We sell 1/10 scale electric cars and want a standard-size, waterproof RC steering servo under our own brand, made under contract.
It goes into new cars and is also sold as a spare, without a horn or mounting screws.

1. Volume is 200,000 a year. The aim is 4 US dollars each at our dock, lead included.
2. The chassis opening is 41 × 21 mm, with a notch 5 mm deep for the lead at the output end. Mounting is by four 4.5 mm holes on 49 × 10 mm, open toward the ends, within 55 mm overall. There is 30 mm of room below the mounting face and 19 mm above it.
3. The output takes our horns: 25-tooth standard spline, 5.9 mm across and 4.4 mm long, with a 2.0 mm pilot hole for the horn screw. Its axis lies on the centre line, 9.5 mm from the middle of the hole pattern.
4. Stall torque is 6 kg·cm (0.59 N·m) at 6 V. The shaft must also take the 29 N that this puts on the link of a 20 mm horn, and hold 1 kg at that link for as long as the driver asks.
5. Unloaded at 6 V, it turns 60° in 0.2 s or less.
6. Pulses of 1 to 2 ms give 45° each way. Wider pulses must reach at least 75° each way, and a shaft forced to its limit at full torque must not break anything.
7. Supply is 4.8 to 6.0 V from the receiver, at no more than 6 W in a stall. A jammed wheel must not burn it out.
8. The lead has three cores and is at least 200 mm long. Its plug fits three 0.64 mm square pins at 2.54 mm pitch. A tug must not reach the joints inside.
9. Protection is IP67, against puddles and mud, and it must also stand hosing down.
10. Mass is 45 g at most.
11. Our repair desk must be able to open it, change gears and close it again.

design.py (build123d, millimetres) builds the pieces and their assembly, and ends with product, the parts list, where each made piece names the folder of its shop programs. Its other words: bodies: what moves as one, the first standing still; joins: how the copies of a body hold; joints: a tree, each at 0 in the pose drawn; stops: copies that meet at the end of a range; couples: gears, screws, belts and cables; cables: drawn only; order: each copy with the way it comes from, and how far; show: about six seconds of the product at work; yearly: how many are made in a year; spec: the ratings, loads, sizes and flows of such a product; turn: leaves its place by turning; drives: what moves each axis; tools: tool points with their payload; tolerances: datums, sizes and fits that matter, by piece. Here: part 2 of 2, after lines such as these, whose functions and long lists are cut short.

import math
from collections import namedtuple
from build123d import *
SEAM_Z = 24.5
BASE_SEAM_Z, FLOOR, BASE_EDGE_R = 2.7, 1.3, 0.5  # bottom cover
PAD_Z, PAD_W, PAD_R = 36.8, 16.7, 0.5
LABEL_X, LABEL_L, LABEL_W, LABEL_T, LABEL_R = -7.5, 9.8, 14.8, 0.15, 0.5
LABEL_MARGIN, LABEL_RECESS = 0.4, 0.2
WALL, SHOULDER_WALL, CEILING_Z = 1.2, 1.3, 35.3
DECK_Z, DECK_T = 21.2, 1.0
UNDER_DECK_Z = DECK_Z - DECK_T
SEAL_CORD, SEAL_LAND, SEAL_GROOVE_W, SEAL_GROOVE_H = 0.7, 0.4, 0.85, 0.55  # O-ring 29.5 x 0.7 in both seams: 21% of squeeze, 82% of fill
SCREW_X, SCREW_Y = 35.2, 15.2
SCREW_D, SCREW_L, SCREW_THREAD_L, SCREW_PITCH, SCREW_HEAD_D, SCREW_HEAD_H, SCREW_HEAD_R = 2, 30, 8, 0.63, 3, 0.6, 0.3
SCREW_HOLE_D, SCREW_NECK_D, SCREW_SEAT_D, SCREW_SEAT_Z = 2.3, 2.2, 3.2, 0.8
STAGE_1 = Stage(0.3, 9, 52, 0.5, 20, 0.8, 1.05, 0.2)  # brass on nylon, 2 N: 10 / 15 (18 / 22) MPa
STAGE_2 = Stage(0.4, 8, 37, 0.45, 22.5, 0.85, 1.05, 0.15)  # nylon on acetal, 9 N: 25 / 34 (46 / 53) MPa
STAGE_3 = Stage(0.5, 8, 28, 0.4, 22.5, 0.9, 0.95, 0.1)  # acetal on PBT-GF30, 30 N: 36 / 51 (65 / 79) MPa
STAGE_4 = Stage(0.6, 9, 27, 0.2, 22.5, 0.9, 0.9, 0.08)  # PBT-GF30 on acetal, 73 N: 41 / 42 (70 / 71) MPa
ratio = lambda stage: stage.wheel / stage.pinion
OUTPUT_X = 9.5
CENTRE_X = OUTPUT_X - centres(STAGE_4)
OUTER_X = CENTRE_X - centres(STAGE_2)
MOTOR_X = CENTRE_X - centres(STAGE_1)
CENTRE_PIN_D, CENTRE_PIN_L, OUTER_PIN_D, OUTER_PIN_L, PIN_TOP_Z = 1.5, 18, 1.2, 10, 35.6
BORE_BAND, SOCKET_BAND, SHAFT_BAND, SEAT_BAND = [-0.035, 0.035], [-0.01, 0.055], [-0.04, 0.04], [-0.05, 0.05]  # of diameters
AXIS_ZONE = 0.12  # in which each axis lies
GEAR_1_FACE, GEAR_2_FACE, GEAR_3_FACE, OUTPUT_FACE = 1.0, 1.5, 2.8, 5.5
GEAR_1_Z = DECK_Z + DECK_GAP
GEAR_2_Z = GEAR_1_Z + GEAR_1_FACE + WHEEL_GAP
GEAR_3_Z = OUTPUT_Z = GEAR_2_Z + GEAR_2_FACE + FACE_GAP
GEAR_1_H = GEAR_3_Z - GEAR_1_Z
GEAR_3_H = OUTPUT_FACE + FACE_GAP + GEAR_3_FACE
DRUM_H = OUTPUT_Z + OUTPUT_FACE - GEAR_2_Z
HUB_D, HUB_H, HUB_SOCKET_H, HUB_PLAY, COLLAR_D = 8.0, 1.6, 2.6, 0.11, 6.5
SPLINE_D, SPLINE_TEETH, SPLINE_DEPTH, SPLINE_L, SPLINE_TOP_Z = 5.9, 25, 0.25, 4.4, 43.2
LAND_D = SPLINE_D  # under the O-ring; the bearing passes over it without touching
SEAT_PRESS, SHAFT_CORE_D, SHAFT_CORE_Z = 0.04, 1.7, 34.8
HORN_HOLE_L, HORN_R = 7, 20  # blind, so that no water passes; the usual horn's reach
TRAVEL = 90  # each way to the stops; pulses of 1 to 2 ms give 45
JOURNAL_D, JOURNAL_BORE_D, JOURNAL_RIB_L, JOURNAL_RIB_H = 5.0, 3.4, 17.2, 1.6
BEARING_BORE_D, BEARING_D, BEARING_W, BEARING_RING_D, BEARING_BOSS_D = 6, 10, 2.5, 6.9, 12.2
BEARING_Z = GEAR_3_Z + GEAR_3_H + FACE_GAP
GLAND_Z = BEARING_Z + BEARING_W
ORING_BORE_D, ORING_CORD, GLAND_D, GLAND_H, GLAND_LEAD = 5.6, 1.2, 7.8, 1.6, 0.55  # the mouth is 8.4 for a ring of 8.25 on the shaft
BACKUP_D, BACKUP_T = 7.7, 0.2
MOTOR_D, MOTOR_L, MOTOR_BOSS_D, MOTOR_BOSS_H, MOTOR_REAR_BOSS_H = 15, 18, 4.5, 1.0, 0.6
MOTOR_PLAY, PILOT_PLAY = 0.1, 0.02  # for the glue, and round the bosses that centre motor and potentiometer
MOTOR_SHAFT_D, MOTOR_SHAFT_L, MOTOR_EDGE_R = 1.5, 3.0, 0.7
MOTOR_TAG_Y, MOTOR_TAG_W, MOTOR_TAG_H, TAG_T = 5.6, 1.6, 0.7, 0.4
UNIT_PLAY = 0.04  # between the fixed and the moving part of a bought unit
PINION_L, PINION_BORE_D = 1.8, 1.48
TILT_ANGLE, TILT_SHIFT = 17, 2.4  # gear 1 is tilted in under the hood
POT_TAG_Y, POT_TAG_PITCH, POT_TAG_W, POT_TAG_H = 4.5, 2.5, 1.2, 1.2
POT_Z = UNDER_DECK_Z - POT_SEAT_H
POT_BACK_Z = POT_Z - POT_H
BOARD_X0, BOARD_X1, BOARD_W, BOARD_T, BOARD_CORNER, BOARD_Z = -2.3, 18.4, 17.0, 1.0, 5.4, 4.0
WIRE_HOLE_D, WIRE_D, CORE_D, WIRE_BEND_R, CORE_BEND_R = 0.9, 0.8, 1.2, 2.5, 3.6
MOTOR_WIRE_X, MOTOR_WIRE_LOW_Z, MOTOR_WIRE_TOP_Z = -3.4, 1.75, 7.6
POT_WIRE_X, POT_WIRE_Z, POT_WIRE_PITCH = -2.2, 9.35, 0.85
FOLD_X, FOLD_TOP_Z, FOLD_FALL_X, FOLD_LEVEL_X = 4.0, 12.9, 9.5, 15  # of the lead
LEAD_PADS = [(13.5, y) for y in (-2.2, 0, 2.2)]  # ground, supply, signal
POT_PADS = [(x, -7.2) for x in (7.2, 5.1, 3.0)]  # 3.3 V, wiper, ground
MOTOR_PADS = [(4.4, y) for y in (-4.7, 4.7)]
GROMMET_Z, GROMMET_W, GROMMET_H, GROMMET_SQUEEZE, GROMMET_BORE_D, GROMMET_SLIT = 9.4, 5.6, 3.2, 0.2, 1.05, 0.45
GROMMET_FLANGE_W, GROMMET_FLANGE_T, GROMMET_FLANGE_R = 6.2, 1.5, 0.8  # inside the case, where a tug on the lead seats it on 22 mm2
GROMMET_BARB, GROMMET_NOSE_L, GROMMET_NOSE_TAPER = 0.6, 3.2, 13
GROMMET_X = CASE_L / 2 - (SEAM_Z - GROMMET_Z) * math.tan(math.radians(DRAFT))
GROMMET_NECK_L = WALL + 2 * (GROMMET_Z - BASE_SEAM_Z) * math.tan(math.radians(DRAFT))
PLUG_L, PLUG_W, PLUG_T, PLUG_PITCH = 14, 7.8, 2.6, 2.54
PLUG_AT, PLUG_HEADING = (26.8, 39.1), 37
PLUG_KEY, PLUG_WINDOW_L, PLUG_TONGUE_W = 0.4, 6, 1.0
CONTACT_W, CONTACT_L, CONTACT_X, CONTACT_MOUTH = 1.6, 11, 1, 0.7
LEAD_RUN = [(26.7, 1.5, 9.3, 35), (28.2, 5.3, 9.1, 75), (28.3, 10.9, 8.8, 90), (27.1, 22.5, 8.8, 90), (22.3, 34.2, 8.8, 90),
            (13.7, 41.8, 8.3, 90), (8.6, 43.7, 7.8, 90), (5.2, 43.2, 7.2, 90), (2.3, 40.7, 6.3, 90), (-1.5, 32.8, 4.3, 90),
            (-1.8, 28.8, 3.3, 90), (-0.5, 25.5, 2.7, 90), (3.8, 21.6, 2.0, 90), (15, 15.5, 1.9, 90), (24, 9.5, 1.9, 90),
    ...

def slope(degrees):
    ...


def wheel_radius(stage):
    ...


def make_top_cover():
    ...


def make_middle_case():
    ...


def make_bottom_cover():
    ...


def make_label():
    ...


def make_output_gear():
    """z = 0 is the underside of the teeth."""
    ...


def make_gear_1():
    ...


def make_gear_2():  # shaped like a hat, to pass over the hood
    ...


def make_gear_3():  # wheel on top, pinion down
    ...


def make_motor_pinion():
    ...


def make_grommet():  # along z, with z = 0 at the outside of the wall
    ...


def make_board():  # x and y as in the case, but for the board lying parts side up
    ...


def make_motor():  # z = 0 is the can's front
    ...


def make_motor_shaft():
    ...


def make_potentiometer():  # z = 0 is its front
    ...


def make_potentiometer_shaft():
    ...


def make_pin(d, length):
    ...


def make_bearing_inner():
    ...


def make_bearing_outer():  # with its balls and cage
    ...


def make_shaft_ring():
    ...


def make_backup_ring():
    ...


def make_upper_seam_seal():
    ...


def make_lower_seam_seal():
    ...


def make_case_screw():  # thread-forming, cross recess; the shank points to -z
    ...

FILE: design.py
def make_plug():
    """x runs from the mating face to the lead; the three ways lie along z."""
    with BuildPart() as plug:
        Box(PLUG_L, PLUG_T, PLUG_W, align=(Align.MIN, Align.CENTER, Align.CENTER))
        chamfer(plug.edges().filter_by(Axis.X).group_by(Axis.Y)[-1], PLUG_KEY)
        with BuildSketch(Plane.YZ.offset(CONTACT_X)):
            with GridLocations(0, PLUG_PITCH, 1, 3):
                Rectangle(CONTACT_W + UNIT_PLAY, CONTACT_W + UNIT_PLAY)
        extrude(amount=PLUG_L, mode=Mode.SUBTRACT)
        with BuildSketch(Plane.YZ):
            with GridLocations(0, PLUG_PITCH, 1, 3):
                Rectangle(CONTACT_W, CONTACT_W)
        extrude(amount=CONTACT_X, taper=20, mode=Mode.SUBTRACT)
        # windows, each with the tongue that latches its contact
        with BuildSketch(Plane.XZ):
            with Locations((PLUG_L / 2, 0)), GridLocations(0, PLUG_PITCH, 1, 3):
                Rectangle(PLUG_WINDOW_L, CONTACT_W)
            with Locations((PLUG_L / 2 + PLUG_WINDOW_L / 4, 0)), GridLocations(0, PLUG_PITCH, 1, 3):
                Rectangle(PLUG_WINDOW_L / 2, PLUG_TONGUE_W, mode=Mode.SUBTRACT)
        extrude(amount=PLUG_T, mode=Mode.SUBTRACT)
    return plug.part


def make_contact():  # socket box and crimp barrel, along x
    with BuildPart() as contact:
        with BuildSketch(Plane.YZ):
            Rectangle(CONTACT_W, CONTACT_W)
            Rectangle(CONTACT_MOUTH, CONTACT_MOUTH, mode=Mode.SUBTRACT)
        extrude(amount=CONTACT_L / 2)
        with BuildSketch(Plane.YZ.offset(CONTACT_L / 2)):
            Circle((CONTACT_W - UNIT_PLAY) / 2)
            Circle((CORE_D + UNIT_PLAY) / 2, mode=Mode.SUBTRACT)
        extrude(amount=CONTACT_L / 2)
    return contact.part


PLUG_PLACE = Location((*PLUG_AT, PLUG_W / 2), (0, 0, PLUG_HEADING))


def along(points, start, end):
    """Points of a wire with its direction at each, from the given first and last direction."""
    points = [Vector(p) for p in points]
    ways = [(b - a).normalized() * (c - b).length + (c - b).normalized() * (b - a).length for a, b, c in zip(points, points[1:], points[2:])]
    return [["case", list(p), list(Vector(w).normalized())] for p, w in zip(points, [start, *ways, end])]


def bent(corners, radius):
    """Points of a wire with its direction at each: straight from corner to corner, and round each one at that radius."""
    corners = [Vector(p) for p in corners]
    ways = [(b - a).normalized() for a, b in zip(corners, corners[1:])]
    points = [(corners[0], ways[0])]
    for corner, before, after in zip(corners[1:], ways, ways[1:]):
        half = math.radians(before.get_angle(after)) / 2
        crown = corner + (after - before).normalized() * radius * (1 / math.cos(half) - 1)
        points += [(corner - before * radius * math.tan(half), before), (crown, (before + after).normalized()), (corner + after * radius * math.tan(half), after)]
    return [["case", list(p), list(way)] for p, way in [*points, (corners[-1], ways[-1])]]


def lead_core(k):
    """One core of the flat lead (-1 ground, 0 supply, 1 signal): from its pad, where the stripped end is bent into the hole,
    round its fold, through the grommet, and turned on edge to its contact."""
    x, y = LEAD_PADS[k + 1]
    inside, nose, lane, low = GROMMET_X - GROMMET_NECK_L - GROMMET_FLANGE_T, GROMMET_X + GROMMET_NOSE_L, k * CORE_D, BOARD_Z + BOARD_T + CORE_D / 2
    fold = [(x, y, low), (FOLD_X, lane, low), (FOLD_X, lane, FOLD_TOP_Z), (FOLD_FALL_X, lane, FOLD_TOP_Z), (FOLD_LEVEL_X, lane, GROMMET_Z), (inside, lane, GROMMET_Z)]
    in_plug = lambda x: (PLUG_PLACE * Pos(x, 0, -k * PLUG_PITCH)).position
    into_plug = (in_plug(0) - in_plug(1)).normalized()
    points = [Vector(nose, lane, GROMMET_Z)]
    for (_, middle, way), (*_, twist) in zip(along([(nose, 0, GROMMET_Z), *[p[:3] for p in LEAD_RUN], in_plug(PLUG_L)], (1, 0, 0), into_plug)[1:], LEAD_RUN):
        left = Vector(-way[1], way[0], 0).normalized()
        points.append(Vector(middle) + (left * math.cos(math.radians(twist)) - Vector(0, 0, math.sin(math.radians(twist)))) * lane)
    return [*bent(fold, CORE_BEND_R), *along([*points, in_plug(PLUG_L)], (1, 0, 0), into_plug), ["case", list(in_plug(CONTACT_X + CONTACT_L / 2)), list(into_plug)]]


def pot_wire(k):
    """From a tag of the potentiometer, round the end of the lead's fold, to its pad."""
    (x, y), tag_x, level = POT_PADS[k + 1], OUTPUT_X + k * POT_TAG_PITCH, POT_WIRE_Z - k * POT_WIRE_PITCH
    return bent([(tag_x, POT_TAG_Y, POT_BACK_Z - POT_TAG_H), (tag_x, POT_TAG_Y, level), (POT_WIRE_X, POT_TAG_Y, level), (POT_WIRE_X, y, level),
                 (x, y, level), (x, y, BOARD_Z + BOARD_T)], WIRE_BEND_R)


def motor_wire(k):
    """From a tag behind the motor, up past the board's edge and over to its pad."""
    (x, y), tag_y = MOTOR_PADS[k], (2 * k - 1) * MOTOR_TAG_Y
    return bent([(MOTOR_X + MOTOR_TAG_W / 2, tag_y, MOTOR_WIRE_LOW_Z), (MOTOR_WIRE_X, tag_y, MOTOR_WIRE_LOW_Z), (MOTOR_WIRE_X, tag_y, MOTOR_WIRE_TOP_Z),
                 (x, y, MOTOR_WIRE_TOP_Z), (x, y, BOARD_Z + BOARD_T)], WIRE_BEND_R)


if __name__ == "__main__":
    case_screw, contact = make_case_screw(), make_contact()
    assembly = Compound(children=[
        Location() * make_middle_case(),  # Middle case-1
        Location() * make_top_cover(),  # Top cover-1
        Location() * make_bottom_cover(),  # Bottom cover-1
        Location((LABEL_X, 0, PAD_Z - LABEL_RECESS)) * make_label(),  # Label-1
        Location((OUTPUT_X, 0, OUTPUT_Z)) * make_output_gear(),  # Output gear-1
        Location((CENTRE_X, 0, GEAR_3_Z)) * make_gear_3(),  # Third gear-1
        Location((OUTER_X, 0, GEAR_2_Z)) * make_gear_2(),  # Second gear-1
        Location((CENTRE_X, 0, GEAR_1_Z)) * make_gear_1(),  # First gear-1
        Location((MOTOR_X, 0, UNDER_DECK_Z + MOTOR_SHAFT_L - PINION_L), (0, 0, -180 / STAGE_1.pinion)) * make_motor_pinion(),  # Motor pinion-1
        Location((MOTOR_X, 0, UNDER_DECK_Z)) * make_motor(),  # Motor-1
        Location((MOTOR_X, 0, UNDER_DECK_Z)) * make_motor_shaft(),  # Motor shaft-1
        Location((CENTRE_X, 0, PIN_TOP_Z)) * make_pin(CENTRE_PIN_D, CENTRE_PIN_L),  # Centre pin-1
        Location((OUTER_X, 0, PIN_TOP_Z)) * make_pin(OUTER_PIN_D, OUTER_PIN_L),  # Outer pin-1
        Location((OUTPUT_X, 0, BEARING_Z)) * make_bearing_inner(),  # Bearing inner ring-1
        Location((OUTPUT_X, 0, BEARING_Z)) * make_bearing_outer(),  # Bearing outer ring-1
        Location((OUTPUT_X, 0, GLAND_Z)) * make_backup_ring(),  # Back-up ring-1
        Location((OUTPUT_X, 0, GLAND_Z + (BACKUP_T + GLAND_H) / 2)) * make_shaft_ring(),  # Shaft O-ring-1
        Location((OUTPUT_X, 0, POT_Z)) * make_potentiometer(),  # Potentiometer-1
        Location((OUTPUT_X, 0, POT_Z)) * make_potentiometer_shaft(),  # Potentiometer shaft-1
        Location((0, 0, BOARD_Z + BOARD_T), (180, 0, 0)) * make_board(),  # Control board-1
        Location((GROMMET_X, 0, GROMMET_Z), (0, 90, 90)) * make_grommet(),  # Grommet-1
        Location((0, 0, SEAM_Z - SEAL_GROOVE_H / 2)) * make_upper_seam_seal(),  # Upper seam seal-1
        Location((0, 0, BASE_SEAM_Z - SEAL_GROOVE_H / 2)) * make_lower_seam_seal(),  # Lower seam seal-1
        *[place * Location((0, 0, SCREW_SEAT_Z), (180, 0, 0)) * case_screw for place in GridLocations(SCREW_X, SCREW_Y, 2, 2)],  # Case screw
        PLUG_PLACE * make_plug(),  # Plug housing-1
        *[PLUG_PLACE * Location((CONTACT_X, 0, k * PLUG_PITCH)) * contact for k in (-1, 0, 1)],  # Plug contact
    ])

MOTOR = "brushed DC motor 15 x 18, 6 V, 15900 rpm, stall 2.9 mN m and 1 A"
POTENTIOMETER = "servo potentiometer 11 mm, 5k linear, 220 degrees, two-flat shaft 3"
BEARING = "open ball bearing MR106 6 x 10 x 2.5"
SEAM_RING = "silicone O-ring, bore 29.5, cord 0.7, 50 Shore A"
PLUG = "servo plug for 6 V DC supply and signal, three crimp sockets at 2.54, 3 A"
CASE_SCREWS = [f"Case screw-{k}" for k in (1, 2, 3, 4)]
CONTACTS = [f"Plug contact-{k}" for k in (1, 2, 3)]
Z = [0, 0, 1]
BELOW = [0, 0, -1]

product = {
    "name": "Standard waterproof steering servo, 6 kg cm",
    "yearly": 200000,
    "pieces": {
        "Middle case": {"folder": "middle_case", "material": "PA6-GF30", "finish": "#33383b plastic"},
        "Top cover": {"folder": "top_cover", "material": "PA6-GF30", "finish": "#33383b plastic"},
        "Bottom cover": {"folder": "bottom_cover", "material": "PA6-GF30", "finish": "#33383b plastic"},
        "Label": {"folder": "label", "material": "PET", "finish": "#1fa6dc plastic"},
        "Output gear": {"folder": "output_gear", "material": "acetal (POM)", "finish": "white plastic"},
        "Third gear": {"folder": "third_gear", "material": "PBT-GF30", "finish": "#f1eee2 plastic"},
        "Second gear": {"folder": "second_gear", "material": "acetal (POM)", "finish": "white plastic"},
        "First gear": {"folder": "first_gear", "material": "PA6", "finish": "#f1eee2 plastic"},
        "Motor pinion": {"folder": "motor_pinion", "material": "brass C360", "finish": "brass"},
        "Control board": {"folder": "control_board", "material": "FR4", "finish": "green plastic"},
        "Grommet": {"folder": "grommet", "material": "rubber NBR", "finish": "black rubber"},
        "Motor": {"bought": MOTOR, "material": "steel", "finish": "zinc steel", "grams": 14},
        "Motor shaft": {"bought": MOTOR, "material": "steel", "finish": "steel", "grams": 0.3},
        "Potentiometer": {"bought": POTENTIOMETER, "material": "PBT-GF30", "finish": "black plastic", "grams": 1.2},
        "Potentiometer shaft": {"bought": POTENTIOMETER, "material": "acetal (POM)", "finish": "black plastic", "grams": 0.2},
        "Bearing inner ring": {"bought": BEARING, "material": "steel", "finish": "steel", "grams": 0.2},
        "Bearing outer ring": {"bought": BEARING, "material": "steel", "finish": "steel", "grams": 0.5},
        "Centre pin": {"bought": "hardened dowel pin 1.5 m6 x 18", "material": "bearing steel 100Cr6", "finish": "steel", "grams": 0.25},
        "Outer pin": {"bought": "hardened dowel pin 1.2 m6 x 10", "material": "bearing steel 100Cr6", "finish": "steel", "grams": 0.09},
        "Shaft O-ring": {"bought": "ORING 5.6x1.2", "material": "rubber NBR", "finish": "black rubber"},
        "Back-up ring": {"bought": "PTFE back-up ring 5.9 x 7.7 x 0.2", "material": "PTFE", "finish": "white plastic", "grams": 0.015},
        "Upper seam seal": {"bought": SEAM_RING, "material": "silicone", "finish": "red rubber", "grams": 0.04},
        "Lower seam seal": {"bought": SEAM_RING, "material": "silicone", "finish": "red rubber", "grams": 0.04},
        "Case screw": {"bought": "thread-forming screw for plastics 2 x 30, miniature pan head 3 x 0.6, cross recess", "material": "stainless steel 304", "finish": "stainless steel", "grams": 0.7,
                       "threads": [{"male": True, "d": SCREW_D, "pitch": -SCREW_PITCH, "from": [0, 0, SCREW_THREAD_L - SCREW_L], "to": [0, 0, -SCREW_L]}]},
        "Plug housing": {"bought": PLUG, "material": "PBT-GF30", "finish": "black plastic", "grams": 0.25},
        "Plug contact": {"bought": PLUG, "material": "phosphor bronze", "finish": "brass", "grams": 0.07},
    },
    "bodies": {
        "case": ["Middle case-1"],
        "output": ["Output gear-1", "Bearing inner ring-1", "Back-up ring-1", "Potentiometer shaft-1"],
        "gear 3": ["Third gear-1"],
        "gear 2": ["Second gear-1"],
        "gear 1": ["First gear-1"],
        "rotor": ["Motor shaft-1", "Motor pinion-1"],
    },
    "joins": [
        ["Motor pinion-1", "Motor shaft-1", "press"],
        ["Bearing inner ring-1", "Output gear-1", "press"],  # against the collar
        ["Motor-1", "Middle case-1", "glue"],
        ["Potentiometer-1", "Middle case-1", "snap"],
        ["Grommet-1", "Middle case-1", "snap"],
        ["Label-1", "Top cover-1", "glue"],
    ],
    "joints": [
        {"name": "output", "type": "hinge", "on": "case", "moves": "output", "at": [OUTPUT_X, 0, BEARING_Z], "axis": Z, "range": [-TRAVEL, TRAVEL]},
        {"name": "gear 3", "type": "hinge", "on": "case", "moves": "gear 3", "at": [CENTRE_X, 0, GEAR_3_Z + GEAR_3_H / 2], "axis": Z},
        {"name": "gear 2", "type": "hinge", "on": "case", "moves": "gear 2", "at": [OUTER_X, 0, GEAR_2_Z + DRUM_H], "axis": Z},
        {"name": "gear 1", "type": "hinge", "on": "case", "moves": "gear 1", "at": [CENTRE_X, 0, GEAR_1_Z + GEAR_1_H / 2], "axis": Z},
        {"name": "rotor", "type": "hinge", "on": "case", "moves": "rotor", "at": [MOTOR_X, 0, UNDER_DECK_Z], "axis": Z},
    ],
    "stops": [{"joint": "output", "at": end, "between": ["Output gear-1", "Top cover-1"]} for end in (-TRAVEL, TRAVEL)],
    "couples": [
        {"follows": "gear 3", "drive": "output", "ratio": -ratio(STAGE_4), "between": ["Third gear-1", "Output gear-1"]},
        {"follows": "gear 2", "drive": "gear 3", "ratio": -ratio(STAGE_3), "between": ["Second gear-1", "Third gear-1"]},
        {"follows": "gear 1", "drive": "gear 2", "ratio": -ratio(STAGE_2), "between": ["First gear-1", "Second gear-1"]},
        {"follows": "rotor", "drive": "gear 1", "ratio": -ratio(STAGE_1), "between": ["Motor pinion-1", "First gear-1"]},
    ],
    # 2.9 mN m x 280.6 x 0.96 (lead and bridge) x 0.77 (teeth, pins and journal, greased) - 0.01 (O-ring) = 0.59 N m at stall on 6 V, a third of it for good.
    # 15900 rpm / 280.6 = 340 degrees a second, or 0.18 s for 60. The free play at the spline is 1.9 degrees.
    "drives": [{"joint": "output", "by": ["Motor-1", "Motor shaft-1"], "rated": 0.2, "peak": 0.59, "speed": 340, "brake": False}],
    # The tool point is the link's hole in the usual horn, which isn't sold with it: 1 kg there is the rated torque, and 3 kg stalls it (see "loads")
    "tools": [{"on": "Output gear-1", "at": [OUTPUT_X + HORN_R, 0, SPLINE_TOP_Z], "payload_kg": 1}],
    # Supply: 4.8 to 6.0 V from the receiver, 1 A at stall and 2 A on reversing, by the red and black cores to J1; the white core brings the pulse.
    # 3.3 V, 10 mA: regulator U2 on the board, for the controller U1 and the potentiometer.
    # Motor: H-bridge of four MOSFETs Q1 to Q4 (5 A), by two wires from M1. Potentiometer: three wires from RV1 to U1's analogue input.
    # There is no brake, stop button or fuse. U1 is flashed through TP1 with the program that comes with the board: it closes the position loop,
    # keeps 5 degrees short of the stops, opens the bridge when the pulses cease, and after 3 s of stall cuts the current to a third (0.7 W).
    "cables": [
        *[{"d": CORE_D, "finish": f"{colour} plastic", "through": lead_core(k)} for k, colour in ((-1, "black"), (0, "#c8402f"), (1, "white"))],
        *[{"d": WIRE_D, "finish": f"{colour} plastic", "through": pot_wire(k)} for k, colour in ((-1, "red"), (0, "yellow"), (1, "green"))],
        *[{"d": WIRE_D, "finish": f"{colour} plastic", "through": motor_wire(k)} for k, colour in ((0, "brown"), (1, "orange"))],
    ],
    # Motor and potentiometer go in with their wires on. The gear side is built and covered, and the servo is turned over into a nest that holds the top cover.
    # The lead is threaded out through the wall and pulls its grommet home. All eight ends are soldered with the board outside the case.
    # U1 is flashed and takes its neutral with the spline in a gauge; then the wires are folded in, the board is laid on its ribs, and the bottom cover shuts it in.
    # Teeth, pins, journal and O-ring are greased. Wiring, flashing and grease have no steps of their own
    "order": [
        {"put": ["Middle case-1"]},
        {"put": ["Potentiometer-1", "Potentiometer shaft-1"], "from": BELOW, "travel": 32},
        {"group": "motor", "steps": [{"put": ["Motor-1", "Motor shaft-1"]}, {"put": ["Motor pinion-1"], "from": Z, "travel": 5}]},
        {"put": ["@motor"], "from": BELOW, "travel": 26},
        {"put": ["First gear-1"], "turn": {"at": [CENTRE_X - wheel_radius(STAGE_1), 0, GEAR_1_Z + GEAR_1_FACE], "axis": [0, -1, 0], "angle": TILT_ANGLE},
         "path": [[TILT_SHIFT, 0, TILT_SHIFT * slope(TILT_ANGLE)], [0, 0, 12]]},
        {"put": ["Centre pin-1", "Outer pin-1"], "from": Z, "travel": 15},
        {"put": ["Second gear-1"], "from": Z, "travel": 14},
        {"put": ["Output gear-1"], "from": Z, "travel": 14},
        {"put": ["Third gear-1"], "from": Z, "travel": 20},
        {"put": ["Bearing inner ring-1", "Bearing outer ring-1"], "from": Z, "travel": 12},
        {"put": ["Back-up ring-1"], "from": Z, "travel": 8},
        {"put": ["Shaft O-ring-1"], "from": Z, "travel": 8},
        {"put": ["Upper seam seal-1"], "from": Z, "travel": 22},
        {"put": ["Top cover-1"], "from": Z, "travel": 22},
        {"put": ["Grommet-1"], "path": [[-6, 0, 0], [0, 0, -12]]},
        {"put": ["Control board-1"], "from": BELOW, "travel": 15},
        {"group": "base", "steps": [{"put": ["Bottom cover-1"]}, {"put": ["Lower seam seal-1"], "from": Z, "travel": 5}]},
        {"put": ["@base"], "from": BELOW, "travel": 6},
        {"put": CASE_SCREWS, "from": BELOW, "travel": 32},
        {"put": ["Label-1"], "from": Z, "travel": 10},
        {"put": ["Plug housing-1", *CONTACTS], "from": Z, "travel": 10},  # the contacts are crimped on the cores and latched in from behind
    ],
    # The fits of the gear train and the shaft seal are held closer than the mouldings' general tolerance
    "tolerances": {
        "Middle case": {"features": [
            {"at": [OUTPUT_X, JOURNAL_D / 2, OUTPUT_Z], "size": SHAFT_BAND, "position": AXIS_ZONE},
            {"at": [CENTRE_X, 0, UNDER_DECK_Z], "size": SOCKET_BAND, "position": AXIS_ZONE},
            {"at": [OUTER_X, 0, PIN_TOP_Z - OUTER_PIN_L + OUTER_PIN_D], "size": SOCKET_BAND, "position": AXIS_ZONE},
            {"at": [MOTOR_X - (MOTOR_BOSS_D + PILOT_PLAY) / 2, 0, DECK_Z], "size": SHAFT_BAND, "position": AXIS_ZONE}]},
        "Top cover": {"features": [
            {"at": [OUTPUT_X, 0, BEARING_Z + BEARING_W / 2], "size": SEAT_BAND, "position": AXIS_ZONE},
            {"at": [OUTPUT_X, GLAND_D / 2, GLAND_Z + GLAND_H / 2], "size": SEAT_BAND},
            *[{"at": [x, 0, CEILING_Z], "size": SOCKET_BAND, "position": AXIS_ZONE} for x in (CENTRE_X, OUTER_X)]]},
        "Output gear": {"features": [
            {"at": [0, (JOURNAL_D + HUB_PLAY) / 2, 0], "size": SHAFT_BAND},
            {"at": [0, (BEARING_BORE_D + SEAT_PRESS) / 2, BEARING_Z + BEARING_W / 2 - OUTPUT_Z], "size": SHAFT_BAND},
            {"at": [0, LAND_D / 2, GLAND_Z + GLAND_H / 2 - OUTPUT_Z], "size": SHAFT_BAND}]},
        **{gear: {"features": [{"at": [0, 0, z], "size": BORE_BAND}]} for gear, z in (("First gear", GEAR_1_FACE), ("Second gear", DRUM_H), ("Third gear", OUTPUT_FACE))},
    },
    "show": [
        {"move": {"output": 45}, "seconds": 1},
        {"move": {"output": -45}, "seconds": 1.2},
        {"move": {"output": 85}, "seconds": 1.4},
        {"move": {"output": -85}, "seconds": 1.6},
        {"move": {"output": 0}, "seconds": 1},
    ],
    "spec": {
        "grams": 40,
        "volts": 6, "watts": 6,  # at stall
        "ip": 67,
        "loads": [{"joint": "output", "newton_metres": 0.59}, {"on": "Output gear-1", "newtons": 29, "way": [0, 1, 0], "at": [OUTPUT_X, 0, SPLINE_TOP_Z - SPLINE_L / 2]}],
    },
}
